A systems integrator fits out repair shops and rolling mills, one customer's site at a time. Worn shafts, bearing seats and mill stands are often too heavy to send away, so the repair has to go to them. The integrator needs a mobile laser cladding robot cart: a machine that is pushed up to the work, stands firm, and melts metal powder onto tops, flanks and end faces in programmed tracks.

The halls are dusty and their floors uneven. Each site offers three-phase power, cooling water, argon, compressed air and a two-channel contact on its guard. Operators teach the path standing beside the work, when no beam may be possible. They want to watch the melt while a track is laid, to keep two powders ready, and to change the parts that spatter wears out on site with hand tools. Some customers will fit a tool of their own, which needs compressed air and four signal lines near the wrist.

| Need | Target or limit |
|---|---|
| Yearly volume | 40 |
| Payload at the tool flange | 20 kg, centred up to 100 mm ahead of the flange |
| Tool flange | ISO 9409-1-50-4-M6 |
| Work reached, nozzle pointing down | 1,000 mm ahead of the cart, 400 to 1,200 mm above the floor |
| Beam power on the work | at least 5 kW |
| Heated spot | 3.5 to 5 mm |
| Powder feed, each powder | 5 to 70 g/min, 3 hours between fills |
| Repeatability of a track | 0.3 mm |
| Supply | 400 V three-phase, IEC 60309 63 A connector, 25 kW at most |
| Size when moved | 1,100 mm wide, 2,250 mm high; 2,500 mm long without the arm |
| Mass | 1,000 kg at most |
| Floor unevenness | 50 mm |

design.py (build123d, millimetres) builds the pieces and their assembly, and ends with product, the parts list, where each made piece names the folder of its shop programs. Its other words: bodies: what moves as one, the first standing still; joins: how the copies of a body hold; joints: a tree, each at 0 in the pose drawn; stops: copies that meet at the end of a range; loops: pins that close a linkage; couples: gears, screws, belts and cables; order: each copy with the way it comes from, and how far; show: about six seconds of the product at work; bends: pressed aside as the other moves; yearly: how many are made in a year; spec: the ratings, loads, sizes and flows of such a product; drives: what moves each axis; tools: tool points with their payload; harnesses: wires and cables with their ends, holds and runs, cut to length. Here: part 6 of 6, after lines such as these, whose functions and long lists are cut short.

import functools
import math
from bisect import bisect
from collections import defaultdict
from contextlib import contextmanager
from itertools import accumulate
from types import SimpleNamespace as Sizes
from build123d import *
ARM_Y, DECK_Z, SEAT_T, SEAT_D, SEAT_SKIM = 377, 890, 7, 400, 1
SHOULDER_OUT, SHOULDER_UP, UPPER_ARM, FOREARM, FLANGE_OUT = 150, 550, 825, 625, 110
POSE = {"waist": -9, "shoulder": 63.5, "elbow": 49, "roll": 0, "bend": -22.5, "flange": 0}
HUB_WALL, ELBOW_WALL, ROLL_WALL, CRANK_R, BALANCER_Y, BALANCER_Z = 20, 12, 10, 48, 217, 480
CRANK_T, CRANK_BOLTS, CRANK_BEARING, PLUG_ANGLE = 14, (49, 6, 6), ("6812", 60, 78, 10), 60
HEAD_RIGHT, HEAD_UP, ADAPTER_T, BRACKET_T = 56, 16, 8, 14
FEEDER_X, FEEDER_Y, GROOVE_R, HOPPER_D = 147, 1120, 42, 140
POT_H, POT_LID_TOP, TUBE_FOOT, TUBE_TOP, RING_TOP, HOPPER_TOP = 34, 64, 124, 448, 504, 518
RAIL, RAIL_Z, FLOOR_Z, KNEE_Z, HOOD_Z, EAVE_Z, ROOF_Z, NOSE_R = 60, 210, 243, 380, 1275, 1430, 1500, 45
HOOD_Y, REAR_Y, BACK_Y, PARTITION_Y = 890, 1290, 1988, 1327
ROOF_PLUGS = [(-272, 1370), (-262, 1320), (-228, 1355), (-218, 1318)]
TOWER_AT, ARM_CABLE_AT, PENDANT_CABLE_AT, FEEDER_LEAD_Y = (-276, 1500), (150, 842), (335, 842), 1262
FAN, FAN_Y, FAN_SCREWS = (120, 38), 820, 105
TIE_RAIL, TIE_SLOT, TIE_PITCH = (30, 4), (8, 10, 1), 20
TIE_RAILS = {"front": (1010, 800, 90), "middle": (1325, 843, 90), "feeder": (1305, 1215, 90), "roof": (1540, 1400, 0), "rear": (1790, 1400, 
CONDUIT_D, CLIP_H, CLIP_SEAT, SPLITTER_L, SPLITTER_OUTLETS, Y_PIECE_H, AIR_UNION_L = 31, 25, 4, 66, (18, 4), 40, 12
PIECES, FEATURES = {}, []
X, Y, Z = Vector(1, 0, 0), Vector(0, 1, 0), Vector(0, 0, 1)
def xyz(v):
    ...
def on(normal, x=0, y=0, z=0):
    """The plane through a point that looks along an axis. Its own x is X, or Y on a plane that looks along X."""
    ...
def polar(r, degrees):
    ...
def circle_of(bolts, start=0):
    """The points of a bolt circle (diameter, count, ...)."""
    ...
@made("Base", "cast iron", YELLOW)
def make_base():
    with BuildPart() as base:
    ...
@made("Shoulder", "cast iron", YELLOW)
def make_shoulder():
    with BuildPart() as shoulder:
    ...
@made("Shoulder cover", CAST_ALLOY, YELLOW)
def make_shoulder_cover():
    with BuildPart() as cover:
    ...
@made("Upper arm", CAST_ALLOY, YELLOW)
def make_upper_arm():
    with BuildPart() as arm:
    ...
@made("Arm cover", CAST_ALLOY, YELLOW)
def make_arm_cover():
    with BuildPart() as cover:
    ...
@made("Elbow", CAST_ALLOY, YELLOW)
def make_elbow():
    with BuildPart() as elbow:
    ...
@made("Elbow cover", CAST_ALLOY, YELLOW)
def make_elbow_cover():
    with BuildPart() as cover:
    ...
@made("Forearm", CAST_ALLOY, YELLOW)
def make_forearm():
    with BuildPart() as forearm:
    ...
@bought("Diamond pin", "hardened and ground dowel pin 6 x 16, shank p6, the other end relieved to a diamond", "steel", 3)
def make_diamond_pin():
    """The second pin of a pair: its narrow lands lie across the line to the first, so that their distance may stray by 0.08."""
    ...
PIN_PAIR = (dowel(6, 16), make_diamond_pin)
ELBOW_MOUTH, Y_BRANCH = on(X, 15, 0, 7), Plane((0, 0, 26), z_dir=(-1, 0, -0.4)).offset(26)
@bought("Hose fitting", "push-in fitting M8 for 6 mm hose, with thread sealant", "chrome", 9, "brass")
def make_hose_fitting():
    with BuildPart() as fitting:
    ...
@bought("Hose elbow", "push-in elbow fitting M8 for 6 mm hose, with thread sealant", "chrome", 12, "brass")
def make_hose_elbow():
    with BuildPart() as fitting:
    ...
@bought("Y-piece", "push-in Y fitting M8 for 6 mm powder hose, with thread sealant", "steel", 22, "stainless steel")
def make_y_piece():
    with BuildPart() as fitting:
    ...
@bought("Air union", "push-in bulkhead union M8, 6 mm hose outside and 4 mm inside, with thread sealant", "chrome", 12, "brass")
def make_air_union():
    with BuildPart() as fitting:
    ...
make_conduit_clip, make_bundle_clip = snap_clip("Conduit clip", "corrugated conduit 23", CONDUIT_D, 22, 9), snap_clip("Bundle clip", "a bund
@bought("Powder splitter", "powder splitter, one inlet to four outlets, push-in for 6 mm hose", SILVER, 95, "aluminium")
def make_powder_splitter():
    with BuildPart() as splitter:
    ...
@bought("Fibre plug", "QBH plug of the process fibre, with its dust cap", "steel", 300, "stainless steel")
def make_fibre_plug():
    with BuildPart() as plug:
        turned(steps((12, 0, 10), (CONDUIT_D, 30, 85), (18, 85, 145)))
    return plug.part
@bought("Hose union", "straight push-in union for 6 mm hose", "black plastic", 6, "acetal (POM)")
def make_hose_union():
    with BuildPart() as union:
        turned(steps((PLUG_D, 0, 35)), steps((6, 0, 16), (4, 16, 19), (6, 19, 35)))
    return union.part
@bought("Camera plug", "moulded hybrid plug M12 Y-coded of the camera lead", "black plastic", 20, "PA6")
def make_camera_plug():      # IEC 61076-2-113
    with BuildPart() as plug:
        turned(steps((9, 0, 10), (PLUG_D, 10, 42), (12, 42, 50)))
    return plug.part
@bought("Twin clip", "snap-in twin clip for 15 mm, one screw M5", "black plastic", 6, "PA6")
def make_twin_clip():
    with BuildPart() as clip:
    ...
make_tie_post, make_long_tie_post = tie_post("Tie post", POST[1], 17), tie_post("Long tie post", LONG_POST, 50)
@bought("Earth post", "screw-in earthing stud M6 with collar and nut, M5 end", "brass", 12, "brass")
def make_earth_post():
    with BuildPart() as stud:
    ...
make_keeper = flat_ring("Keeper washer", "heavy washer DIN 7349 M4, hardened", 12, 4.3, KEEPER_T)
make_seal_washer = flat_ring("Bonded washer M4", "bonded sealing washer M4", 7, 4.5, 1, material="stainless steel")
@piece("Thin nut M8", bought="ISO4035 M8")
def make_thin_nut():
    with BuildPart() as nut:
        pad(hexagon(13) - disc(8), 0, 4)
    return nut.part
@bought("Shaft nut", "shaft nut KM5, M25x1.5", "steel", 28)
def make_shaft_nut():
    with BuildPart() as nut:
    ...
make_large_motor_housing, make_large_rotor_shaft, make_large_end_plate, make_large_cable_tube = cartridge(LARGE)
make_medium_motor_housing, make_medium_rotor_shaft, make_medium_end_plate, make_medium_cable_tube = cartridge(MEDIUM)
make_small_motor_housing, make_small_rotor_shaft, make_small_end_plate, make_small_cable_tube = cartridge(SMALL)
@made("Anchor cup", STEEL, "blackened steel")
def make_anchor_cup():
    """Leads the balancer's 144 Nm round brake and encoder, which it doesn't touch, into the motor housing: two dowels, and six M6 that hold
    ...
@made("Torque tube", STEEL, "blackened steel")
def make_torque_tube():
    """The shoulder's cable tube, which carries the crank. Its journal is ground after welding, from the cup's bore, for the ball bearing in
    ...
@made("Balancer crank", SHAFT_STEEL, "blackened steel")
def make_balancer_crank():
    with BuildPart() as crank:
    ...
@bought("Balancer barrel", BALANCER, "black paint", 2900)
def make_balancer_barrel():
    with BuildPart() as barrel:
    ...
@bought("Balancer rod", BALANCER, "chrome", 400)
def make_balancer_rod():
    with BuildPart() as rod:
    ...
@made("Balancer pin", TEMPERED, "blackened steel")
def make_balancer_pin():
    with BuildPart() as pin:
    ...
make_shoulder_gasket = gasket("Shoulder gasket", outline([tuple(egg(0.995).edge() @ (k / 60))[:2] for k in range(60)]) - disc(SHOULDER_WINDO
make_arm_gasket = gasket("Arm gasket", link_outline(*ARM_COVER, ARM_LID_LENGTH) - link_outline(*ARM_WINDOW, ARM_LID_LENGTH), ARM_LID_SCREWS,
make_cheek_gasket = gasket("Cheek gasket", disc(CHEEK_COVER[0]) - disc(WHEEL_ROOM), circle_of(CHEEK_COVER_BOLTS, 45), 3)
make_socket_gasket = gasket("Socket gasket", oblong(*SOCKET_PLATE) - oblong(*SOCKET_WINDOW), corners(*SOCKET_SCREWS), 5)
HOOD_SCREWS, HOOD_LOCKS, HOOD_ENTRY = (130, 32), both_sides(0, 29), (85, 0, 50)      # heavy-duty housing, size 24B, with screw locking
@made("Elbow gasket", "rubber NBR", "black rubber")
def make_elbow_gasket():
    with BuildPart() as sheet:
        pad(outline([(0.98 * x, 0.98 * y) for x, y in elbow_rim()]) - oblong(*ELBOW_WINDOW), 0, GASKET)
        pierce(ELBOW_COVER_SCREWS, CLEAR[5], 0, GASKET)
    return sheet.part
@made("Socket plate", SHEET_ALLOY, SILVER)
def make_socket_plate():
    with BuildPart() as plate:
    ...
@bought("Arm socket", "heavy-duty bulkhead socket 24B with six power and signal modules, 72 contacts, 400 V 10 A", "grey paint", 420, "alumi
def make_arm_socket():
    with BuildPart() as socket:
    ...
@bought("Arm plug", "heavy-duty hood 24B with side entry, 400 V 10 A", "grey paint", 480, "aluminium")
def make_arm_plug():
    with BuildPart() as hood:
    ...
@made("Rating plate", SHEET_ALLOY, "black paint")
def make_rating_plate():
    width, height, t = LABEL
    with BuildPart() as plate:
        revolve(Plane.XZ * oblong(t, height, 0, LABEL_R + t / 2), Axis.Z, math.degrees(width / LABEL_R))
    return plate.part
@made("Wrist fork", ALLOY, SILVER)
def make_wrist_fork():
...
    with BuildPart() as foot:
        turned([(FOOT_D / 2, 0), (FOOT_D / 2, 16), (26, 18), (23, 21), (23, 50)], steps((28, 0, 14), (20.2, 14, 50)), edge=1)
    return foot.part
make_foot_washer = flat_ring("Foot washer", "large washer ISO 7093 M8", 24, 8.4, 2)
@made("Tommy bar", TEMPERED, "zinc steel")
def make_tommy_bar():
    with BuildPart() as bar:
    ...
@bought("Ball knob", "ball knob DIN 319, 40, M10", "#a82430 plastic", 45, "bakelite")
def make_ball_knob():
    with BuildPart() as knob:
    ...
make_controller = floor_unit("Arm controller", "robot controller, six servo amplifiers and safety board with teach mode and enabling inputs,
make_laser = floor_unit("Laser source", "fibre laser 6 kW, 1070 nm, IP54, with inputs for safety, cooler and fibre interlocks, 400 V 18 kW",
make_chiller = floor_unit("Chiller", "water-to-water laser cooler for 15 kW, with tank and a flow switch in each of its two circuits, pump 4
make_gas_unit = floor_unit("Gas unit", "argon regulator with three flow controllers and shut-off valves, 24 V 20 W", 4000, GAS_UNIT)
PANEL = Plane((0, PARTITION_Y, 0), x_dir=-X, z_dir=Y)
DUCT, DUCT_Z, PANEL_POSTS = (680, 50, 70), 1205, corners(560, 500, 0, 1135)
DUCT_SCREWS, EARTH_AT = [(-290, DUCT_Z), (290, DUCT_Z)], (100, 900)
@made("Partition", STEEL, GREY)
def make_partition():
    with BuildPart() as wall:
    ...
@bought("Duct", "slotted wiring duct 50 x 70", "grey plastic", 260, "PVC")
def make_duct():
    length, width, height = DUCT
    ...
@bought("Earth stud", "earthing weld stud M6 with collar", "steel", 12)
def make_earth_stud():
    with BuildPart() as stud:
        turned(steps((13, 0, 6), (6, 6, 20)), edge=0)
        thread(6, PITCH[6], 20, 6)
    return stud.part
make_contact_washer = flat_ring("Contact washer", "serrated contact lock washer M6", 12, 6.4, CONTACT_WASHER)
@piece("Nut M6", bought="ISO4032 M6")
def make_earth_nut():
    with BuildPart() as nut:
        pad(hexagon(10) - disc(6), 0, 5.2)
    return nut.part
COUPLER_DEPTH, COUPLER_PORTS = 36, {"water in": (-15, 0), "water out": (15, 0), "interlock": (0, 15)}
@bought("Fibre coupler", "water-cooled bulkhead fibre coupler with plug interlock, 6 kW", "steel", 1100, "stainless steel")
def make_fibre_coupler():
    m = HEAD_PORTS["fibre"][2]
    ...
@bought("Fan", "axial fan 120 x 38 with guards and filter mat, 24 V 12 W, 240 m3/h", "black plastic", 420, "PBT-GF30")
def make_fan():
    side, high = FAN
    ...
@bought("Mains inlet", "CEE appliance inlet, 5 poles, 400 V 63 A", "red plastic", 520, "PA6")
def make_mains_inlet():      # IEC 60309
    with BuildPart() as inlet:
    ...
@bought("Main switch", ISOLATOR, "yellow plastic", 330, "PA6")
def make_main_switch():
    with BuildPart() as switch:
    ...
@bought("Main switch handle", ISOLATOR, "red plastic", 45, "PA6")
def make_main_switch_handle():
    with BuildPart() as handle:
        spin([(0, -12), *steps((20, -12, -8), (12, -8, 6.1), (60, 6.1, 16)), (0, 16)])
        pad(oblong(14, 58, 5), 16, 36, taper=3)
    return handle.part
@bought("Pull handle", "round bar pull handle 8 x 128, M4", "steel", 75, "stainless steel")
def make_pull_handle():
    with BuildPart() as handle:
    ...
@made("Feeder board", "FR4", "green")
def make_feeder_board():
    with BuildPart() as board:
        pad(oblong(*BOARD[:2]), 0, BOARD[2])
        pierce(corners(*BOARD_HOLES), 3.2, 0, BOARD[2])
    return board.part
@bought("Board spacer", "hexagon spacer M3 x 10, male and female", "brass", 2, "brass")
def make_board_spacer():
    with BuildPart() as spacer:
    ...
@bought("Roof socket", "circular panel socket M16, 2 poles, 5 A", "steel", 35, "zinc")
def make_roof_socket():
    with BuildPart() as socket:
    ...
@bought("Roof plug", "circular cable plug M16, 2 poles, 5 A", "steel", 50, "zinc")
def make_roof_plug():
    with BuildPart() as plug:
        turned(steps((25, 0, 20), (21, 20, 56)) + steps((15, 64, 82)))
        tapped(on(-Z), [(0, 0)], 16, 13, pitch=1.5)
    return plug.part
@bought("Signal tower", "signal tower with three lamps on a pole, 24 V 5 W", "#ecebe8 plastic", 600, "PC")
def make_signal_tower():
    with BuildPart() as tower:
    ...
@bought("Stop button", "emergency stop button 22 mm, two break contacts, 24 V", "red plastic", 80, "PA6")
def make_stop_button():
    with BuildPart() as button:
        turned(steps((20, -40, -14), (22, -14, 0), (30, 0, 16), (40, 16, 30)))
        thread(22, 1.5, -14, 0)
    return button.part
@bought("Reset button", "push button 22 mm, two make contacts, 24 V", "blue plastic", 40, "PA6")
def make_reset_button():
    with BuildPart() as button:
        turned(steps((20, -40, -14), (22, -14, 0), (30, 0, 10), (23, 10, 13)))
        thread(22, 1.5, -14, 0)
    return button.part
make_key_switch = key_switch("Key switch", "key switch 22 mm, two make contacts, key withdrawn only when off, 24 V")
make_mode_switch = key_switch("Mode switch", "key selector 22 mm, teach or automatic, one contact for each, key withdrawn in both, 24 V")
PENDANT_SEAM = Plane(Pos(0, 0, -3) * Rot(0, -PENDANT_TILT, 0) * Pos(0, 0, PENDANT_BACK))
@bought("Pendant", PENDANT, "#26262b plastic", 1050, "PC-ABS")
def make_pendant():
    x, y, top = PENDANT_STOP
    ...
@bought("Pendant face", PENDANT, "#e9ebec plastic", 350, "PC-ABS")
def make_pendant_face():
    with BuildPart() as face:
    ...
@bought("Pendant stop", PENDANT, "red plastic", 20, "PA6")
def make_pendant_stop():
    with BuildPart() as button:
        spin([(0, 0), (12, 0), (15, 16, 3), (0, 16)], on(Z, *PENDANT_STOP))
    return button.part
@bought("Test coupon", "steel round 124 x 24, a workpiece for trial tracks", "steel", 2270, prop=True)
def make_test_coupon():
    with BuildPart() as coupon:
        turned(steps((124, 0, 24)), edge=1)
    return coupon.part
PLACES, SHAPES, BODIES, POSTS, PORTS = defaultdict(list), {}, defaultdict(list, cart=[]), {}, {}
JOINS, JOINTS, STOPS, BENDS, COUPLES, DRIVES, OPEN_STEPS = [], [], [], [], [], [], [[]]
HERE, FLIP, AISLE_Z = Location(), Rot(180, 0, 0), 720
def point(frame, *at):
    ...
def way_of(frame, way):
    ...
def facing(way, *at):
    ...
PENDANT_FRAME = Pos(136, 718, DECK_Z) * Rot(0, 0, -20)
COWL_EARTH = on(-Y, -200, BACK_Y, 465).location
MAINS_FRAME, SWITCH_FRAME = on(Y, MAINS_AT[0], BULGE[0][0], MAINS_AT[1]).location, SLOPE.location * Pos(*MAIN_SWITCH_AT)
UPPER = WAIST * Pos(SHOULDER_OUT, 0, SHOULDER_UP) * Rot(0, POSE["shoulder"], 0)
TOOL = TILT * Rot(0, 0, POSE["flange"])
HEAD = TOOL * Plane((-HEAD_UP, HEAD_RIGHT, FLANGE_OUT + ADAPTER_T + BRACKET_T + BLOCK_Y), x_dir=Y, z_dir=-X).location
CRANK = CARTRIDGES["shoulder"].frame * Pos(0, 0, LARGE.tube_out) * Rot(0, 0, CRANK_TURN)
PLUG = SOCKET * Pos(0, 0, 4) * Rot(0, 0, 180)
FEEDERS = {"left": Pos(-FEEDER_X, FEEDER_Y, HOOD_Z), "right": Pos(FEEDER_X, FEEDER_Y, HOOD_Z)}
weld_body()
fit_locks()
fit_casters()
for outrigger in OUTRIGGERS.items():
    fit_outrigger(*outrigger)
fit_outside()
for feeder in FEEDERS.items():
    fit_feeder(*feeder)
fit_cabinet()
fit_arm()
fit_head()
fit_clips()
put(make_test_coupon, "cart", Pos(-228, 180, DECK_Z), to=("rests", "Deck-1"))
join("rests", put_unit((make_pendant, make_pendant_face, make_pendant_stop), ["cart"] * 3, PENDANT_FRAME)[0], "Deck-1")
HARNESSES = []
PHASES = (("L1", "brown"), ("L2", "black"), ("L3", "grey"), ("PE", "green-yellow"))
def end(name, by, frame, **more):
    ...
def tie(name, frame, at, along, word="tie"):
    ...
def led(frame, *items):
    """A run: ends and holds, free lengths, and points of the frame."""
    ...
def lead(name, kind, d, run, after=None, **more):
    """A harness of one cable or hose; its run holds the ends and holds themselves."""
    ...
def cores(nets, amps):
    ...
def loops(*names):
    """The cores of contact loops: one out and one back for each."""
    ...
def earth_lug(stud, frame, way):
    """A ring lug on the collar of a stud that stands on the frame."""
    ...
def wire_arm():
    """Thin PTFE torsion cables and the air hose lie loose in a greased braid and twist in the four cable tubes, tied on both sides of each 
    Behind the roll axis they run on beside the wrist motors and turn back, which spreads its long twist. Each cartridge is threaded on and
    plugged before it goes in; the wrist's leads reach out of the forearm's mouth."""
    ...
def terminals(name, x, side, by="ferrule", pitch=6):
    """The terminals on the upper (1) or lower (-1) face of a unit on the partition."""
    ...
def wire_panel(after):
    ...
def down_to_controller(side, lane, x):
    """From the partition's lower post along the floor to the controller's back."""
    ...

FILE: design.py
def wire_cabinet(after):
    laser_top, chiller_front, controller_top = LASER.z + LASER.size[2], CHILLER.y - CHILLER.size[1] / 2, CONTROLLER.z + CONTROLLER.size[2]
    mains = cores((*PHASES, ("N", "blue")), 37)
    line, load = (end("Main switch-1", "ferrule", SWITCH_FRAME * Pos(0, y, -70) * FLIP, pitch=10) for y in (-16, 16))
    lead("Mains in", "5x10 cable", 18.4, [end("Mains inlet-1", "ferrule", MAINS_FRAME * Pos(0, 0, -40) * FLIP, pitch=10), 530, [-305, 1800, 580], line], after, cores=mains)
    lead("Mains", "5x10 cable", 18.4, led(HERE, load, 800, (-305, 1600, 720), (-300, 1400, 740),
         tie(POSTS["panel"][2], PANEL.location, (PANEL_POSTS[2][0] + 14, PANEL_POSTS[2][1], 35), Y), 137, terminals("Main breaker", 275, -1, pitch=10)), after, cores=mains)
    for name, kind, d, start, by, route, more in (
            ("Controller supply", "4x2.5 cable", 9.6, [terminals("Main breaker", 215, -1), 155], "M23 4", (-1, 30, -160), {"cores": cores(PHASES, 8)}),
            ("Controller data", "Cat6", 6, [end("PLC-1", "RJ45", PANEL.location * Pos(-280, 1300, 70)), 475, (285, 1460, 1230)], "RJ45", (1, 15, 190), {"amps": 0.1}),
            ("Stops and mode", "12x0.25 cable", 7.4, [end("Safety relay-1", "pluggable 3.81 12", PANEL.location * Pos(0, 1300, 90)), 565, (60, 1455, 1230), (240, 1440, 1010)], "M12 12", (1, 40, 140),
             {"cores": loops("pendant stop A", "pendant stop B", "drive stop A", "drive stop B", "teach A", "teach B")})):
        upper, bend, rear, front, socket = down_to_controller(*route)
        lead(name, kind, d, led(HERE, *start, upper, 720, bend, rear, 450, front, 240, end("Arm controller-1", by, socket)), after, **more)
    lug = earth_lug("Earth stud-1", PANEL.location * Pos(*EARTH_AT), Y)
    HARNESSES.append({"name": "Frame earth", "after": POSTS["panel"][-1], "ends": {"bar": terminals("Main breaker", EARTH_AT[0], -1), "stud": lug},
                      "runs": [["bar", 120, "stud"]], "wires": [["PE", "bar.1", "stud.1", "10 mm2 green-yellow"]]})
    lead("Chiller supply", "4x2.5 cable", 9.6, [terminals("Main breaker", 150, -1), 330, end("Chiller-1", "ferrule", facing(-Y, -150, chiller_front, 750), pitch=6)], after, cores=cores(PHASES, 3))
    HARNESSES.append({"name": "Laser supply", "after": after, "holds": {"fork": {"at": [-20, PARTITION_Y + 35, 860], "along": xyz(-Z)}},      # its earth goes round the contactors
                      "ends": {"poles": terminals("Contactor", -20, -1, pitch=10), "bar": terminals("Main breaker", 86, -1), "laser": end("Laser source-1", "M40 4", facing(Z, -40, 1300, laser_top))},
                      "runs": [["poles", 175, "fork"], ["bar", 190, "fork"], {"via": ["fork", 370, "laser"], "cover": "conduit 20"}],
                      "wires": [[net, "bar.1" if net == "PE" else f"poles.{pin}", f"laser.{pin}", f"10 mm2 600 V {colour}", 26 * (net != "PE")] for pin, (net, colour) in enumerate(PHASES, 1)]})
    on_laser = lambda x, y: end("Laser source-1", "M12 4", facing(Z, x, y, laser_top), keyed="by coding")
    lead("Laser interlock", "4x0.5 cable", 6, [end("Laser relay-1", "pluggable 3.81 4", PANEL.location * Pos(100, 1300, 90), keyed="by coding pin"), 565, [-150, 1450, 1200], [-180, 1440, 1010],
         on_rail("middle", -180, Y, -Z), 400, on_laser(-130, 1300)], after,
         cores=loops("laser stop A", "laser stop B"))
    lead("Flow interlock", "4x0.5 cable", 6, [end("Chiller-1", "M12 4", facing(-Y, -190, chiller_front, 600)), 195, on_laser(-190, 1340)], after, cores=loops("laser flow", "head flow"))
    lead("Fibre interlock", "2x0.5 cable", 5, [behind("fibre", "lead", COUPLER_DEPTH, COUPLER_PORTS["interlock"]), 415, on_rail("middle", 260, -Y, -Z, 5), 398, on_laser(200, 1260)], after, cores=loops("fibre plug"))
    lead("Laser data", "Cat6", 6, led(HERE, end("PLC-1", "RJ45", PANEL.location * Pos(-250, 1330, 70)), 520, (270, 1480, 1250),
         tie(POSTS["panel"][0], PANEL.location, (PANEL_POSTS[0][0] - 8, PANEL_POSTS[0][1], 35), Y), 475, end("Laser source-1", "RJ45", facing(Z, 190, 1420, laser_top))), after, amps=0.1)
    for word, x in (("flow", 60), ("return", 120)):
        lead(f"Water {word}", "PU hose 25x19 blue", 25, [end("Chiller-1", "fitting", facing(-Y, x, chiller_front, 600)), 290, end("Laser source-1", "fitting", facing(Z, x, 1290, laser_top))], after)
    lead("Tower", "4x0.5 cable", 6, [terminals("PLC", -160, 1), 245, on_rail("roof", 80, -Z, -X), 242, on_rail("roof", -160, -Z, -X), 190, end("Signal tower-1", "lead", facing(-Z, *TOWER_AT, ROOF_Z - 12))], after,
         cores=cores((("GND", "black"), ("red lamp", "red"), ("amber lamp", "yellow"), ("green lamp", "green")), 0.2))
    button = lambda name: behind(name, "ferrule", 40) | {"pitch": 4}
    lead("Guard", "4x0.5 cable", 6, [terminals("Safety relay", -37, 1, pitch=5), 210, on_rail("roof", 60, Z, Y), 251, on_rail("rear", 60, Z, Y), 250, behind("guard", "solder", 16) | {"pitch": 3}], after, cores=loops("guard A", "guard B"))
    for name, unit, x, lane, contacts in (("Stop button", "Safety relay", -13, 20, ("button A", "button B")), ("Mode switch", "Safety relay", 11, -20, ("teach", "automatic")),
                                    ("Reset button", "Safety relay", 35, -60, ("reset", "laser reset")), ("Key switch", "Laser relay", 100, -120, ("key A", "key B"))):
        lead(name, "4x0.5 cable", 6, [terminals(unit, x, 1, pitch=5), 210, on_rail("roof", lane, Z, Y), 251, on_rail("rear", lane, Z, Y), 225, button(name)], after, cores=loops(*contacts))
    lead("Arm cable", "hybrid robot cable, black", 24, led(HERE, end("Arm controller-1", "heavy-duty", facing(Z, 150, 540, controller_top), fitted_in_place=True), 490, tie("Gland M40-1", HERE, (*ARM_CABLE_AT, DECK_Z + 4), Z, "by"), 962,
         (110, 825, 1040), (-40, 775, 1092), (-200, 735, 1108), (-302, 705, 1030), (-205, 650, 955), end("Arm socket-1", "heavy-duty", PLUG * facing(X, *HOOD_ENTRY), drawn="Arm plug-1")), amps=6)
    on_deck = lambda x, y, along: {"by": "tape", "on": "Deck-1", "at": [x, y, DECK_Z + 4.2], "along": xyz(along)}
    lead("Pendant cable", "pendant cable, black", 8, led(HERE, end("Arm controller-1", "M23", facing(Z, 190, 430, controller_top), fitted_in_place=True), 680, (190, 430, 650), (200, 755, 730), (330, 838, 810), tie("Gland M16-1", HERE, (*PENDANT_CABLE_AT, DECK_Z + 4), Z, "by"), 1480,
         (370, 845, 1110), (335, 850, 1260), (190, 860, 1330), (40, 860, 1150), (20, 830, 970), (-5, 690, 896), (130, 590, 896), on_deck(210, 490, -Y), 640,
         *((280 + k - x, 490 - y, 895 + 0.75 * k) for k in range(1, 17) for x, y in [polar(64, 30 * k)]), on_deck(362, 490, Y), 720, (362, 750, 896), (220, 800, 896), (70, 812, 896), (52, 762, 898),
         end("Pendant-1", "mould", PENDANT_FRAME * PENDANT_SEAM.location * facing(-X, 0, 0, -7))), amps=0.5)


def on_rail(name, x, side, along, d=6):
    """A tie through two slots of a rail, round a cable that lies on one of its faces."""
    return tie(POSTS[f"{name} rail"], HERE, Vector(x, *TIE_RAILS[name]) + side * (TIE_RAIL[1] + d + 0.4) / 2, along)


def behind(name, by, depth, at=(0, 0)):
    """The inner end of a socket or coupling in the skin."""
    copy_name, frame = PORTS[name]
    return end(copy_name, by, frame * Pos(*at, -depth) * FLIP)


def lay_services(after):
    gas_top, chiller_front, chiller_side = GAS_UNIT.z + GAS_UNIT.size[2], CHILLER.y - CHILLER.size[1] / 2, CHILLER.size[0] / 2
    on_gas_unit = lambda x, y=0, by="fitting": end("Gas unit-1", by, facing(Z, x, GAS_UNIT.y + y, gas_top))
    on_floor = lambda k, z=28: tie(POSTS["floor"][k], HERE, (FLOOR_POSTS[k][0] + 9, FLOOR_POSTS[k][1], FLOOR_Z + z), -Y)
    for name, kind, d, run in (
            ("Argon", "8x6 black", 8, [behind("argon", "fitting", 26), 425, tie("Shelf-1", HERE, (SHELF_HALF + 4.2, *SHELF_TIE), -Y), 348, on_floor(3), 370, end("Gas unit-1", "fitting", facing(X, GAS_UNIT.size[0] / 2, GAS_UNIT.y, 340))]),
            ("Left carrier gas", "6x4 black", 6, [on_gas_unit(-90), 455, on_rail("front", -140, Y, Z), 495, fitting("left gas")]),
            ("Right carrier gas", "6x4 black", 6, [on_gas_unit(0), 455, on_rail("front", 20, Y, Z), 495, fitting("right gas")]),
            ("Shield gas", "6x4 black", 6, [on_gas_unit(90), 485, on_rail("front", 240, Y, Z), 485, behind("shield gas", "fitting", 26)]),
            ("Head flow", "8x6 blue", 8, [end("Chiller-1", "fitting", facing(-Y, 205, chiller_front, 740)), 210, on_rail("middle", 220, -Y, Z, 8), 430,
                                          behind("fibre", "fitting", COUPLER_DEPTH, COUPLER_PORTS["water in"])]),
            ("Coupler hose", "8x6 blue", 8, [behind("fibre", "fitting", COUPLER_DEPTH, COUPLER_PORTS["water out"]), 195, [335, 1219, 1180], behind("water flow", "fitting", 26)]),
            ("Head return", "8x6 blue", 8, [end("Chiller-1", "fitting", facing(-Y, 180, chiller_front, 700)), 240, on_rail("middle", 200, -Y, Z, 8), 485, behind("water return", "fitting", 26)]),
            ("Plant flow", "19x13 blue", 19, [behind("plant flow", "fitting", 26), 455, [310, 1720, 550], end("Chiller-1", "fitting", facing(X, chiller_side, 1600, 600))]),
            ("Plant return", "19x13 blue", 19, [behind("plant return", "fitting", 26), 415, [305, 1830, 600], end("Chiller-1", "fitting", facing(X, chiller_side, 1790, 740))])):
        lead(name, f"PU hose {kind}", d, run, after)
    lead("Feed fibre", "armoured fibre", 8, [end("Laser source-1", "lead", facing(Z, 200, 1200, LASER.z + LASER.size[2])), 450, on_rail("middle", 240, -Y, Z, 8), 416,
         behind("fibre", "fitting", COUPLER_DEPTH)], after)
    lead("Camera data", "2x2x0.14 screened Cat5e data cable", 6, [end("Arm controller-1", "M12 4", facing(Z, 60, 590, CONTROLLER.z + CONTROLLER.size[2]), keyed="D-coded"), 565, [110, 800, 690],
         on_rail("front", 200, -Y, Z), 505, behind("camera", "lead", 16, (0, 4))], after, cores=cores((("TX+", "yellow"), ("RX+", "white"), ("TX-", "orange"), ("RX-", "blue")), 0.05))
    lead("Camera supply", "2x0.5 cable", 5, [terminals("Fuse unit", -165, -1), 182, on_rail("middle", 160, Y, -Z, 5), 415, [190, 1270, 780], [215, 1060, 750],
         on_rail("front", 220, -Y, Z, 5), 495, behind("camera", "lead", 16, (0, -4))], after,
         cores=cores((("camera 24V", "red"), ("GND", "blue")), 0.25))
    lead("Gas control", "4x0.5 cable", 6, [end("PLC-1", "pluggable 3.81 4", PANEL.location * Pos(-100, 1300, 70), keyed="by coding pin"), 520, [100, 1450, 1200],
         on_rail("middle", 100, Y, -Z), 565, on_gas_unit(45, 45, "M12 4")], after,
         cores=cores((("gas 24V", "red"), ("gas 0V", "blue"), ("gas A", "white"), ("gas B", "brown")), 0.8))
    lead("Fan", "2x1 cable", 6.2, [terminals("Fuse unit", -140, -1), 182, on_rail("middle", 140, Y, -Z), 650, [262, 1375, 400], on_floor(3, 43), 441, on_floor(2, 43), 315, [200, 780, 310],
         end("Fan-1", "lead", facing(Z, 45, FAN_Y + 45, FLOOR_Z + FAN[1]))], after,
         cores=cores((("fan 24V", "red"), ("GND", "blue")), 0.5))
    lug = earth_lug("Earth stud-2", COWL_EARTH, -X)
    HARNESSES.append({"name": "Cowl earth", "after": "Mains inlet-1", "ends": {"inlet": end("Mains inlet-1", "ferrule", MAINS_FRAME * facing(-Y, 0, -35, -28)), "stud": lug},
                      "runs": [["inlet", 115, "stud"]], "wires": [["PE", "inlet.1", "stud.1", "10 mm2 green-yellow"]]})


def wire_feeders(after):
    for k, (side, lane, x, free) in enumerate(((-1, 20, -105, 315), (1, 160, -230, 240)), 1):
        lead(f"Disc encoder {k}", "4x0.14 screened cable", 4.4, [end(f"Disc motor-{k}", "lead", facing(Y, side * FEEDER_X, FEEDER_Y + 27.5, HOOD_Z - 204)), free, on_rail("feeder", lane, -Y, Z, 4.4),
             340, [lane, 1305, 1370], terminals("PLC", x, 1)], after,
             cores=cores([(f"disc {k} {net}", colour) for net, colour in (("24V", "red"), ("0V", "blue"), ("A", "white"), ("B", "green"))], 0.05))
    routes = (("Left stirrer", 1, [445, (-250, 1340, 1700), (-170, 1250, 1790)]), ("Right disc", 2, [695, (-215, 1312, 1660), (-40, 1280, 1625), (105, 1265, 1470)]),
              ("Right stirrer", 2, [580, (-170, 1340, 1675), (-40, 1280, 1725), (110, 1240, 1890)]), ("Left disc", 1, [560, (-170, 1295, 1640), (-50, 1265, 1540), (-25, 1262, 1470), (-110, 1262, 1380)]))
    for k, (name, motor, route) in enumerate(routes, 1):
        x, stirs = FEEDER_X * (1 if "Right" in name else -1), "stirrer" in name
        plug = end(f"Roof socket-{k}", "M17 2", Pos(*ROOF_PLUGS[k - 1], ROOF_Z + 112), drawn=f"Roof plug-{k}", keyed="by label", fitted_in_place=True)
        through = [] if stirs else [tie(f"Gland M16-{2 + (x > 0)}", HERE, (x, FEEDER_LEAD_Y, HOOD_Z + 4), Z, "by"), 220]
        outlet = facing(Y, x, FEEDER_Y + 26.5 + GROOVE_R * stirs, HOOD_Z + (HOPPER_TOP + 150 if stirs else -150))
        lead(name, "2x0.75 black cable", 8, led(HERE, plug, *route, *through, end(f"{'Stirrer' if stirs else 'Disc'} motor-{motor}", "lead", outlet)), cores=cores(((f"VM{k}", "red"), (f"M{k}", "black")), 1.3))


def fitting(name, mouth=on(Z, z=16)):
    copy_name, frame = PORTS[name]
    return end(copy_name, "fitting", frame * mouth.location)


def lay_hoses():
    """The head's water runs from the nozzle through mirror, fibre socket and collimator to the return hose."""
    for name, frame in FEEDERS.items():
        lead(f"{name.capitalize()} balance hose", "PU hose 6x4 grey", 6, led(frame, fitting(f"{name} hopper"), 425, (112, GROOVE_R, 420), fitting(f"{name} pot")), "Fill plug-2")
    tail = {"by": "open", "body": "tool", "at": point(HEAD, -320, -55, -281), "out": way_of(HEAD, Vector(0.68, 0, 0.73))}
    bracket = tie("tape", HEAD, (-35, BLOCK_Y + BRACKET_T / 2, 45.2), -X, "by") | {"on": "Head bracket-1"}
    for name, run in (("Socket hose", (fitting("fibre out"), 172, (-150, 15, 92), fitting("top rear"))), ("Collimator hose", (fitting("low rear"), 104, (-85, 0, -96), fitting("low front"))),
                      ("Nozzle hose", (fitting("mirror in"), 245, (108, -15, -80), fitting("nozzle out"))),
                      ("Mirror hose", (fitting("mirror out"), 135, (40, 68, 25), bracket, 215, (-190, 70, 22), fitting("fibre in"))),
                      ("Return hose", (fitting("top front", ELBOW_MOUTH), 562, (-35, -56, 33), (-15, -58, -4), (-30, -57, -44), (-68, -55, -62), (-136, -55, -66), (-178, -55, -72),
                                       (-208, -55, -100), (-240, -55, -155), (-276, -55, -223), tail))):
        lead(name, "PU hose 6x4 white", 6, led(HEAD, *run))


def lay_hose_set():
    """Fibre, powder, shield gas, water and camera lead for the head, in one two-part conduit. It is plugged at the cart and stowed for travel, with the head's
    ports capped. For work it is snapped into the arm's clips, and its free ends are pushed onto the head; the return's union takes the head's return hose.
    The fibre is nowhere bent under R200: over 1.2 m of it lie free beyond the conduit, for a wide loop into the head's socket."""
    clips = {f"clip {k}": tie(name, frame, (0, 0, 0), Z, "by") for k, (name, frame) in enumerate(POSTS["hose set"], 1)}
    (_, low), (_, last) = POSTS["hose set"][-2:]
    (splitter, outlets), (y_piece, stem) = PORTS["Powder splitter"], PORTS["right outlet"]
    parked = lambda name, by: end(PORTS[name][0], by, PORTS[name][1] * FLIP)
    free_end = lambda frame, *at: {"by": "open", "at": point(frame, *at), "out": way_of(frame, -Z)}
    on_hood = lambda name, by, top: end(PORTS[name][0], by, PORTS[name][1] * Pos(0, 0, top))
    lines = {"fibre": ("armoured fibre yellow", 8, on_hood("fibre", "fitting", 70), 407, parked("Fibre plug", "lead"), 945),
             "powder": ("antistatic PU hose grey", 6, end(y_piece, "fitting", stem * Pos(0, 0, Y_PIECE_H)), 575, parked("Powder splitter", "fitting"), 130),
             "shield gas": ("PU hose black", 6, on_hood("shield gas", "fitting", 30), 560, free_end(last, 8, 7, 400), 375),
             "water flow": ("PU hose white", 6, on_hood("water flow", "fitting", 30), 490, free_end(last, -8, 7, 400), 375),
             "water return": ("PU hose white", 6, on_hood("water return", "fitting", 30), 520, parked("Hose union", "fitting"), 400),
             "camera": ("hybrid camera cable black", 6, on_hood("camera", "M12 8", 34), 580, parked("Camera plug", "lead"), 440)}
    forks = {"cart fork": {"at": [305, 1485, 1620], "along": xyz(Y)}} | {name: {"at": point(frame, 0, 0, 30), "along": way_of(frame, Z)} for name, frame in (("conduit end", low), ("head fork", last))}
    ways = {"fibre in": [[313, 1275, 1480], [308, 1360, 1585]], "fibre out": [[405, 1025, 1220], [390, 1080, 1385], [370, 1230, 1475]],
            "powder in": [[190, 1050, 1480], [280, 1110, 1530], [295, 1300, 1590]], "water return out": [[390, 1080, 1185]], "camera out": [[390, 1070, 1210]]}
    conduit = ["cart fork", 327, "clip 1", 650, "clip 2", 750, "clip 3", 393, "clip 4", 396, "clip 5", 30, "conduit end"]
    ends, runs, cables = {}, [{"via": conduit, "cover": "conduit 23"}, ["conduit end", 302, "clip 6", 30, "head fork"]], []
    for name, (kind, d, source, before, outlet, after) in lines.items():
        ends |= {f"{name} in": source, f"{name} out": outlet}
        runs += [[f"{name} in", before, *ways.get(f"{name} in", []), "cart fork"], ["head fork", after, *ways.get(f"{name} out", []), f"{name} out"]]
        cables.append({"kind": kind, "d": d, "from": f"{name} in", "to": f"{name} out"})
    HARNESSES.append({"name": "Hose set", "ends": ends, "holds": clips | forks, "runs": runs, "cables": cables})
    lead("Left powder hose", "antistatic PU hose grey", 6, [fitting("left outlet", ELBOW_MOUTH), 270, fitting("right outlet", Y_BRANCH)])
    for k, (x, y) in enumerate(circle_of(SPLITTER_OUTLETS, 45), 1):
        lead(f"Powder branch {k}", "antistatic PU hose grey", 6, [end(splitter, "fitting", outlets * Pos(x, y, SPLITTER_L)), 201, free_end(outlets, 1.5 * x, 1.5 * y, SPLITTER_L + 200)])


wire_arm()
wire_panel(POSTS["panel"][-1])
wire_cabinet("Chiller-1")
lay_services("Chiller-1")
wire_feeders("Chiller-1")
lay_hoses()
lay_hose_set()


def copies(name):
    return [place * SHAPES[name]() for place in PLACES[name]]


if __name__ == "__main__":
    assembly = Compound(children=[
        *copies("Long rail"),  # Long rail
        *copies("End rail"),  # End rail
        *copies("Cross rail"),  # Cross rail
        *copies("Caster pad"),  # Caster pad
        *copies("Floor"),  # Floor
        *copies("Clinch nut M6"),  # Clinch nut M6
        *copies("Clinch nut M5"),  # Clinch nut M5
        *copies("Clinch nut M4"),  # Clinch nut M4
        *copies("Post"),  # Post
        *copies("Top rail"),  # Top rail
        *copies("Hinge beam"),  # Hinge beam
        *copies("Hinge plate"),  # Hinge plate
        *copies("Arm plate"),  # Arm plate
        *copies("Shelf"),  # Shelf
        *copies("Left side"),  # Left side
        *copies("Left front door"),  # Left front door
        *copies("Hinge leaf"),  # Hinge leaf
        *copies("Hinge barrel"),  # Hinge barrel
        *copies("Door rib"),  # Door rib
        *copies("Door jamb"),  # Door jamb
        *copies("Door stop"),  # Door stop
        *copies("Left middle door"),  # Left middle door
        *copies("Left rear door"),  # Left rear door
        *copies("Right side"),  # Right side
        *copies("Right front door"),  # Right front door
        *copies("Right middle door"),  # Right middle door
        *copies("Right rear door"),  # Right rear door
        *copies("Partition"),  # Partition
        *copies("Earth stud"),  # Earth stud
        *copies("Tie rail"),  # Tie rail
        *copies("Deck"),  # Deck
        *copies("Hood"),  # Hood
        *copies("Feeder beam"),  # Feeder beam
        *copies("Bulkhead"),  # Bulkhead
        *copies("Roof"),  # Roof
        *copies("Front door seal"),  # Front door seal
        *copies("Handle plate"),  # Handle plate
        *copies("Handle lever"),  # Handle lever
        *copies("Lock nut M16"),  # Lock nut M16
        *copies("Lock cam"),  # Lock cam
        *copies("Button screw M5x8"),  # Button screw M5x8
        *copies("Middle door seal"),  # Middle door seal
        *copies("Lock body"),  # Lock body
        *copies("Lock knob"),  # Lock knob
        *copies("Rear door seal"),  # Rear door seal
        *copies("Feeder hatch"),  # Feeder hatch
        *copies("Caster plate"),  # Caster plate
        *copies("Caster fork"),  # Caster fork
        *copies("Caster wheel"),  # Caster wheel
        *copies("Bolt M10x16"),  # Bolt M10x16
        *copies("Clevis plate"),  # Clevis plate
        *copies("Lower lug"),  # Lower lug
        *copies("Upper lug"),  # Upper lug
        *copies("Cap screw M12x30"),  # Cap screw M12x30
        *copies("Beam"),  # Beam
        *copies("Hinge sleeve"),  # Hinge sleeve
        *copies("Jack sleeve"),  # Jack sleeve
        *copies("Hinge bush"),  # Hinge bush
        *copies("Jack nut"),  # Jack nut
        *copies("Set screw M4x8"),  # Set screw M4x8
        *copies("Hinge pin"),  # Hinge pin
        *copies("Disc spring"),  # Disc spring
        *copies("Nut M16"),  # Nut M16
        *copies("Jack screw"),  # Jack screw
        *copies("Foot"),  # Foot
        *copies("Foot washer"),  # Foot washer
        *copies("Button screw M8x16"),  # Button screw M8x16
        *copies("Tommy bar"),  # Tommy bar
        *copies("Ball knob"),  # Ball knob
        *copies("Bolt M10x20"),  # Bolt M10x20
        *copies("Roof socket"),  # Roof socket
        *copies("Roof plug"),  # Roof plug
        *copies("Signal tower"),  # Signal tower
        *copies("Gland M40"),  # Gland M40
        *copies("Lock nut M40"),  # Lock nut M40
        *copies("Gland M16"),  # Gland M16
        *copies("Fibre coupler"),  # Fibre coupler
        *copies("Lock nut M50"),  # Lock nut M50
        *copies("Coupling M16"),  # Coupling M16
        *copies("Camera socket"),  # Camera socket
        *copies("Pull handle"),  # Pull handle
        *copies("Cap screw M4x8"),  # Cap screw M4x8
        *copies("Disc pot"),  # Disc pot
        *copies("Lip seal 10"),  # Lip seal 10
        *copies("Hose fitting"),  # Hose fitting
        *copies("Disc motor"),  # Disc motor
        *copies("Disc motor shaft"),  # Disc motor shaft
        *copies("Bonded washer M4"),  # Bonded washer M4
        *copies("Cap screw M4x12"),  # Cap screw M4x12
        *copies("Metering disc"),  # Metering disc
        *copies("Cap screw M4x10"),  # Cap screw M4x10
        *copies("Relief valve"),  # Relief valve
        *copies("Pot lid"),  # Pot lid
        *copies("O-ring 146"),  # O-ring 146
        *copies("Pad spring"),  # Pad spring
        *copies("Powder pad"),  # Powder pad
        *copies("Cap screw M6x35"),  # Cap screw M6x35
        *copies("Cap screw M6x20"),  # Cap screw M6x20
        *copies("O-ring 26"),  # O-ring 26
        *copies("Suction block"),  # Suction block
        *copies("Hose elbow"),  # Hose elbow
        *copies("Funnel collar"),  # Funnel collar
        *copies("Funnel"),  # Funnel
        *copies("Hopper tube"),  # Hopper tube
        *copies("Hopper ring"),  # Hopper ring
        *copies("Lid gasket"),  # Lid gasket
        *copies("Hopper lid"),  # Hopper lid
        *copies("Stirrer motor"),  # Stirrer motor
        *copies("Stirrer motor shaft"),  # Stirrer motor shaft
        *copies("Cap screw M4x20"),  # Cap screw M4x20
        *copies("Stirrer coupling"),  # Stirrer coupling
        *copies("Stirrer shaft"),  # Stirrer shaft
        *copies("Dowel 4x80"),  # Dowel 4x80
        *copies("Fill plug"),  # Fill plug
        *copies("Y-piece"),  # Y-piece
        *copies("Main breaker"),  # Main breaker
        *copies("Contactor"),  # Contactor
        *copies("Power supply"),  # Power supply
        *copies("Fuse unit"),  # Fuse unit
        *copies("PLC"),  # PLC
        *copies("Safety relay"),  # Safety relay
        *copies("Laser relay"),  # Laser relay
        *copies("Duct"),  # Duct
        *copies("Button screw M4x8"),  # Button screw M4x8
        *copies("Board spacer"),  # Board spacer
        *copies("Feeder board"),  # Feeder board
        *copies("Cap screw M3x6"),  # Cap screw M3x6
        *copies("Tie post"),  # Tie post
        *copies("Contact washer"),  # Contact washer
        *copies("Nut M6"),  # Nut M6
        *copies("Fan"),  # Fan
        *copies("Cap screw M4x45"),  # Cap screw M4x45
        *copies("Arm controller"),  # Arm controller
        *copies("Cap screw M6x12"),  # Cap screw M6x12
        *copies("Gas unit"),  # Gas unit
        *copies("Laser source"),  # Laser source
        *copies("Chiller"),  # Chiller
        *copies("Back panel"),  # Back panel
        *copies("Left cheek"),  # Left cheek
        *copies("Right cheek"),  # Right cheek
        *copies("Filter mat"),  # Filter mat
        *copies("Stop button"),  # Stop button
        *copies("Lock nut M22"),  # Lock nut M22
        *copies("Mode switch"),  # Mode switch
        *copies("Reset button"),  # Reset button
        *copies("Key switch"),  # Key switch
        *copies("Coupling M22"),  # Coupling M22
        *copies("User socket"),  # User socket
        *copies("Mains inlet"),  # Mains inlet
        *copies("Main switch"),  # Main switch
        *copies("Main switch handle"),  # Main switch handle
        *copies("Button screw M5x10"),  # Button screw M5x10
        *copies("Seat plate"),  # Seat plate
        *copies("Dowel 10x32"),  # Dowel 10x32
        *copies("Shoulder"),  # Shoulder
        *copies("Large reducer case"),  # Large reducer case
        *copies("Large reducer output"),  # Large reducer output
        *copies("Large reducer input"),  # Large reducer input
        *copies("Lip seal 170"),  # Lip seal 170
        *copies("Large rotor shaft"),  # Large rotor shaft
        *copies("Large magnet ring"),  # Large magnet ring
        *copies("Large motor housing"),  # Large motor housing
        *copies("Bearing 6815 outer"),  # Bearing 6815 outer
        *copies("Bearing 6815 inner"),  # Bearing 6815 inner
        *copies("Large stator"),  # Large stator
        *copies("Cap screw M6x16"),  # Cap screw M6x16
        *copies("Large brake body"),  # Large brake body
        *copies("Large brake disc"),  # Large brake disc
        *copies("Large encoder head"),  # Large encoder head
        *copies("Large encoder ring"),  # Large encoder ring
        *copies("Large end plate"),  # Large end plate
        *copies("Large cable tube"),  # Large cable tube
        *copies("Cap screw M6x55"),  # Cap screw M6x55
        *copies("Earth post"),  # Earth post
        *copies("Cap screw M10x35"),  # Cap screw M10x35
        *copies("Dowel 12x30"),  # Dowel 12x30
        *copies("Base"),  # Base
        *copies("Washer M12"),  # Washer M12
        *copies("Cap screw M12x40"),  # Cap screw M12x40
        *copies("Cap screw M20x55"),  # Cap screw M20x55
        *copies("Cap screw M6x50"),  # Cap screw M6x50
        *copies("Dowel 6x16"),  # Dowel 6x16
        *copies("Diamond pin"),  # Diamond pin
        *copies("Anchor cup"),  # Anchor cup
        *copies("Torque tube"),  # Torque tube
        *copies("Upper arm"),  # Upper arm
        *copies("Bearing 6812 outer"),  # Bearing 6812 outer
        *copies("Bearing 6812 inner"),  # Bearing 6812 inner
        *copies("Balancer crank"),  # Balancer crank
        *copies("Balancer barrel"),  # Balancer barrel
        *copies("Balancer rod"),  # Balancer rod
        *copies("Balancer pin"),  # Balancer pin
        *copies("Elbow"),  # Elbow
        *copies("Medium reducer case"),  # Medium reducer case
        *copies("Medium reducer output"),  # Medium reducer output
        *copies("Medium reducer input"),  # Medium reducer input
        *copies("Lip seal 112"),  # Lip seal 112
        *copies("Medium rotor shaft"),  # Medium rotor shaft
        *copies("Medium magnet ring"),  # Medium magnet ring
        *copies("Medium motor housing"),  # Medium motor housing
        *copies("Bearing 6808 outer"),  # Bearing 6808 outer
        *copies("Bearing 6808 inner"),  # Bearing 6808 inner
        *copies("Medium stator"),  # Medium stator
        *copies("Cap screw M5x16"),  # Cap screw M5x16
        *copies("Medium brake body"),  # Medium brake body
        *copies("Medium brake disc"),  # Medium brake disc
        *copies("Medium encoder head"),  # Medium encoder head
        *copies("Medium encoder ring"),  # Medium encoder ring
        *copies("Medium end plate"),  # Medium end plate
        *copies("Medium cable tube"),  # Medium cable tube
        *copies("Cap screw M4x40"),  # Cap screw M4x40
        *copies("Cap screw M6x25"),  # Cap screw M6x25
        *copies("Dowel 8x20"),  # Dowel 8x20
        *copies("Small reducer case"),  # Small reducer case
        *copies("Small reducer output"),  # Small reducer output
        *copies("Small reducer input"),  # Small reducer input
        *copies("Lip seal 90"),  # Lip seal 90

        *copies("Small rotor shaft"),  # Small rotor shaft
        *copies("Small magnet ring"),  # Small magnet ring
        *copies("Small motor housing"),  # Small motor housing
        *copies("Bearing 6806 outer"),  # Bearing 6806 outer
        *copies("Bearing 6806 inner"),  # Bearing 6806 inner
        *copies("Small stator"),  # Small stator
        *copies("Cap screw M4x16"),  # Cap screw M4x16
        *copies("Small brake body"),  # Small brake body
        *copies("Small brake disc"),  # Small brake disc
        *copies("Small encoder head"),  # Small encoder head
        *copies("Small encoder ring"),  # Small encoder ring
        *copies("Small end plate"),  # Small end plate
        *copies("Small cable tube"),  # Small cable tube
        *copies("Cap screw M5x20"),  # Cap screw M5x20
        *copies("Washer M8"),  # Washer M8
        *copies("Cap screw M8x25"),  # Cap screw M8x25
        *copies("Forearm"),  # Forearm
        *copies("Washer M6"),  # Washer M6
        *copies("Long tie post"),  # Long tie post
        *copies("Air union"),  # Air union
        *copies("Wrist fork"),  # Wrist fork
        *copies("Tilt housing"),  # Tilt housing
        *copies("Nose shim"),  # Nose shim
        *copies("Nose cap"),  # Nose cap
        *copies("Bearing 7005 outer"),  # Bearing 7005 outer
        *copies("Bearing 7005 inner"),  # Bearing 7005 inner
        *copies("Lip seal 32"),  # Lip seal 32
        *copies("Tool flange"),  # Tool flange
        *copies("Shaft nut"),  # Shaft nut
        *copies("Mitre gear"),  # Mitre gear
        *copies("Cap screw M5x18"),  # Cap screw M5x18
        *copies("Hollow trunnion"),  # Hollow trunnion
        *copies("Bearing 6005 outer"),  # Bearing 6005 outer
        *copies("Bearing 6005 inner"),  # Bearing 6005 inner
        *copies("Mitre shim"),  # Mitre shim
        *copies("Cross shaft"),  # Cross shaft
        *copies("Bearing 6201 outer"),  # Bearing 6201 outer
        *copies("Bearing 6201 inner"),  # Bearing 6201 inner
        *copies("Cap screw M5x35"),  # Cap screw M5x35
        *copies("Trunnion spacer"),  # Trunnion spacer
        *copies("Bearing 6811 outer"),  # Bearing 6811 outer
        *copies("Bearing 6811 inner"),  # Bearing 6811 inner
        *copies("Trunnion"),  # Trunnion
        *copies("Keeper washer"),  # Keeper washer
        *copies("Wheel shim"),  # Wheel shim
        *copies("Bend hypoid wheel"),  # Bend hypoid wheel
        *copies("Cap screw M6x40"),  # Cap screw M6x40
        *copies("Needle bearing"),  # Needle bearing
        *copies("Bend hypoid pinion"),  # Bend hypoid pinion
        *copies("Pinion shim"),  # Pinion shim
        *copies("Bearing 3201 outer"),  # Bearing 3201 outer
        *copies("Bearing 3201 inner"),  # Bearing 3201 inner
        *copies("Gear spacer"),  # Gear spacer
        *copies("Parallel key"),  # Parallel key
        *copies("Spur gear"),  # Spur gear
        *copies("Thin nut M8"),  # Thin nut M8
        *copies("Thrust plate"),  # Thrust plate
        *copies("Flange hypoid wheel"),  # Flange hypoid wheel
        *copies("Flange hypoid pinion"),  # Flange hypoid pinion
        *copies("Motor plate"),  # Motor plate
        *copies("Wrist motor"),  # Wrist motor
        *copies("Wrist motor shaft"),  # Wrist motor shaft
        *copies("Cap screw M8x10"),  # Cap screw M8x10
        *copies("Cheek gasket"),  # Cheek gasket
        *copies("Cheek cover"),  # Cheek cover
        *copies("Button screw M3x10"),  # Button screw M3x10
        *copies("Cap screw M8x35"),  # Cap screw M8x35
        *copies("Socket gasket"),  # Socket gasket
        *copies("Socket plate"),  # Socket plate
        *copies("Arm socket"),  # Arm socket
        *copies("Cap screw M5x12"),  # Cap screw M5x12
        *copies("Arm plug"),  # Arm plug
        *copies("Rating plate"),  # Rating plate
        *copies("Shoulder gasket"),  # Shoulder gasket
        *copies("Shoulder cover"),  # Shoulder cover
        *copies("Elbow gasket"),  # Elbow gasket
        *copies("Elbow cover"),  # Elbow cover
        *copies("Cap screw M12x16"),  # Cap screw M12x16
        *copies("Button screw M8x10"),  # Button screw M8x10
        *copies("Arm gasket"),  # Arm gasket
        *copies("Arm cover"),  # Arm cover
        *copies("Button screw M5x16"),  # Button screw M5x16
        *copies("Dowel 6x24"),  # Dowel 6x24
        *copies("Tool adapter"),  # Tool adapter
        *copies("Head bracket"),  # Head bracket
        *copies("Mirror block"),  # Mirror block
        *copies("Dowel 3x12"),  # Dowel 3x12
        *copies("Mirror carrier"),  # Mirror carrier
        *copies("O-ring 49"),  # O-ring 49
        *copies("Folding mirror"),  # Folding mirror
        *copies("Mirror clip"),  # Mirror clip
        *copies("Button screw M3x6"),  # Button screw M3x6
        *copies("Cap screw M3x12"),  # Cap screw M3x12
        *copies("O-ring 44"),  # O-ring 44
        *copies("Collimator tube"),  # Collimator tube
        *copies("Collimator lens"),  # Collimator lens
        *copies("Lens ring"),  # Lens ring
        *copies("Collimator block"),  # Collimator block
        *copies("O-ring 36"),  # O-ring 36
        *copies("Fibre flange"),  # Fibre flange
        *copies("Cap screw M5x100"),  # Cap screw M5x100
        *copies("O-ring 30"),  # O-ring 30
        *copies("Fibre socket"),  # Fibre socket
        *copies("Bleed plate"),  # Bleed plate
        *copies("Button screw M3x8"),  # Button screw M3x8
        *copies("Bleed screw"),  # Bleed screw
        *copies("Focus tube"),  # Focus tube
        *copies("Focus lens"),  # Focus lens
        *copies("Window block"),  # Window block
        *copies("Centring adapter"),  # Centring adapter
        *copies("Cap screw M5x110"),  # Cap screw M5x110
        *copies("Nozzle body"),  # Nozzle body
        *copies("Nozzle holder"),  # Nozzle holder
        *copies("O-ring 37"),  # O-ring 37
        *copies("O-ring 35"),  # O-ring 35
        *copies("Water jacket"),  # Water jacket
        *copies("Inner cone"),  # Inner cone
        *copies("Powder ring"),  # Powder ring
        *copies("Powder pipe"),  # Powder pipe
        *copies("Powder inlet"),  # Powder inlet
        *copies("Inlet tab"),  # Inlet tab
        *copies("Powder fitting"),  # Powder fitting
        *copies("Outer cone"),  # Outer cone
        *copies("Set screw M4x16"),  # Set screw M4x16
        *copies("Glass drawer"),  # Glass drawer
        *copies("Cover glass"),  # Cover glass
        *copies("Glass seal"),  # Glass seal
        *copies("Cap screw M3x8"),  # Cap screw M3x8
        *copies("Top plate"),  # Top plate
        *copies("Camera neck"),  # Camera neck
        *copies("O-ring 33"),  # O-ring 33
        *copies("Camera block"),  # Camera block
        *copies("Cap gasket"),  # Cap gasket
        *copies("Camera cap"),  # Camera cap
        *copies("Prism"),  # Prism
        *copies("Cap screw M4x100"),  # Cap screw M4x100
        *copies("O-ring 24"),  # O-ring 24
        *copies("Camera"),  # Camera
        *copies("Mirror cover"),  # Mirror cover
        *copies("Prism cover"),  # Prism cover
        *copies("Head plate"),  # Head plate
        *copies("Side cover"),  # Side cover
        *copies("Conduit clip"),  # Conduit clip
        *copies("Bundle clip"),  # Bundle clip
        *copies("Powder splitter"),  # Powder splitter
        *copies("Fibre plug"),  # Fibre plug
        *copies("Twin clip"),  # Twin clip
        *copies("Hose union"),  # Hose union
        *copies("Camera plug"),  # Camera plug
        *copies("Test coupon"),  # Test coupon
        *copies("Pendant"),  # Pendant
        *copies("Pendant face"),  # Pendant face
        *copies("Pendant stop"),  # Pendant stop
    ])

product = {
    "name": "Mobile laser cladding robot cart",
    "yearly": 40,
    "pieces": {name: PIECES[name] for name in PLACES},
    "bodies": dict(BODIES),
    "joins": JOINS,
    "joints": JOINTS,
    "stops": STOPS,
    "bends": BENDS,
    "couples": COUPLES,
    "loops": [{"between": ["balancer rod", "shoulder"], "at": point(CRANK, CRANK_R, 0, CRANK_T + 7), "axis": way_of(UPPER, Y)}],
    "drives": DRIVES,
    "tools": [{"on": "Tool flange-1", "at": point(TOOL, 0, 0, FLANGE_OUT), "payload_kg": 20}],
    "harnesses": HARNESSES,
    "order": OPEN_STEPS[0],
    "show": [{"move": {"waist": -25, "shoulder": 8, "elbow": 32, "bend": -40, "left disc": 60, "left stirrer": 360}, "seconds": 1.3},
             {"move": {"waist": 40, "left disc": 150, "left stirrer": 880}, "seconds": 1.8, "steady": True},
             {"move": {"shoulder": -12, "elbow": 52, "roll": 35, "bend": -30, "flange": -60, "right disc": 50, "right stirrer": 290}, "seconds": 1},
             {"move": {"waist": -15, "right disc": 130, "right stirrer": 760}, "seconds": 1.6, "steady": True},
             {"move": dict.fromkeys(POSE, 0), "seconds": 1.3}],
    "spec": {"grams": 800000, "volts": 400, "watts": 25000,
             "flows": [{"of": "water", "bar": 4, "in": point(PORTS[a][1], 0, 0, 15), "out": point(PORTS[b][1], 0, 0, 15), "bore": 3}
                       for a, b in (("nozzle in", "nozzle out"), ("mirror in", "mirror out"), ("top rear", "low rear"), ("low front", "top front"))]},
}
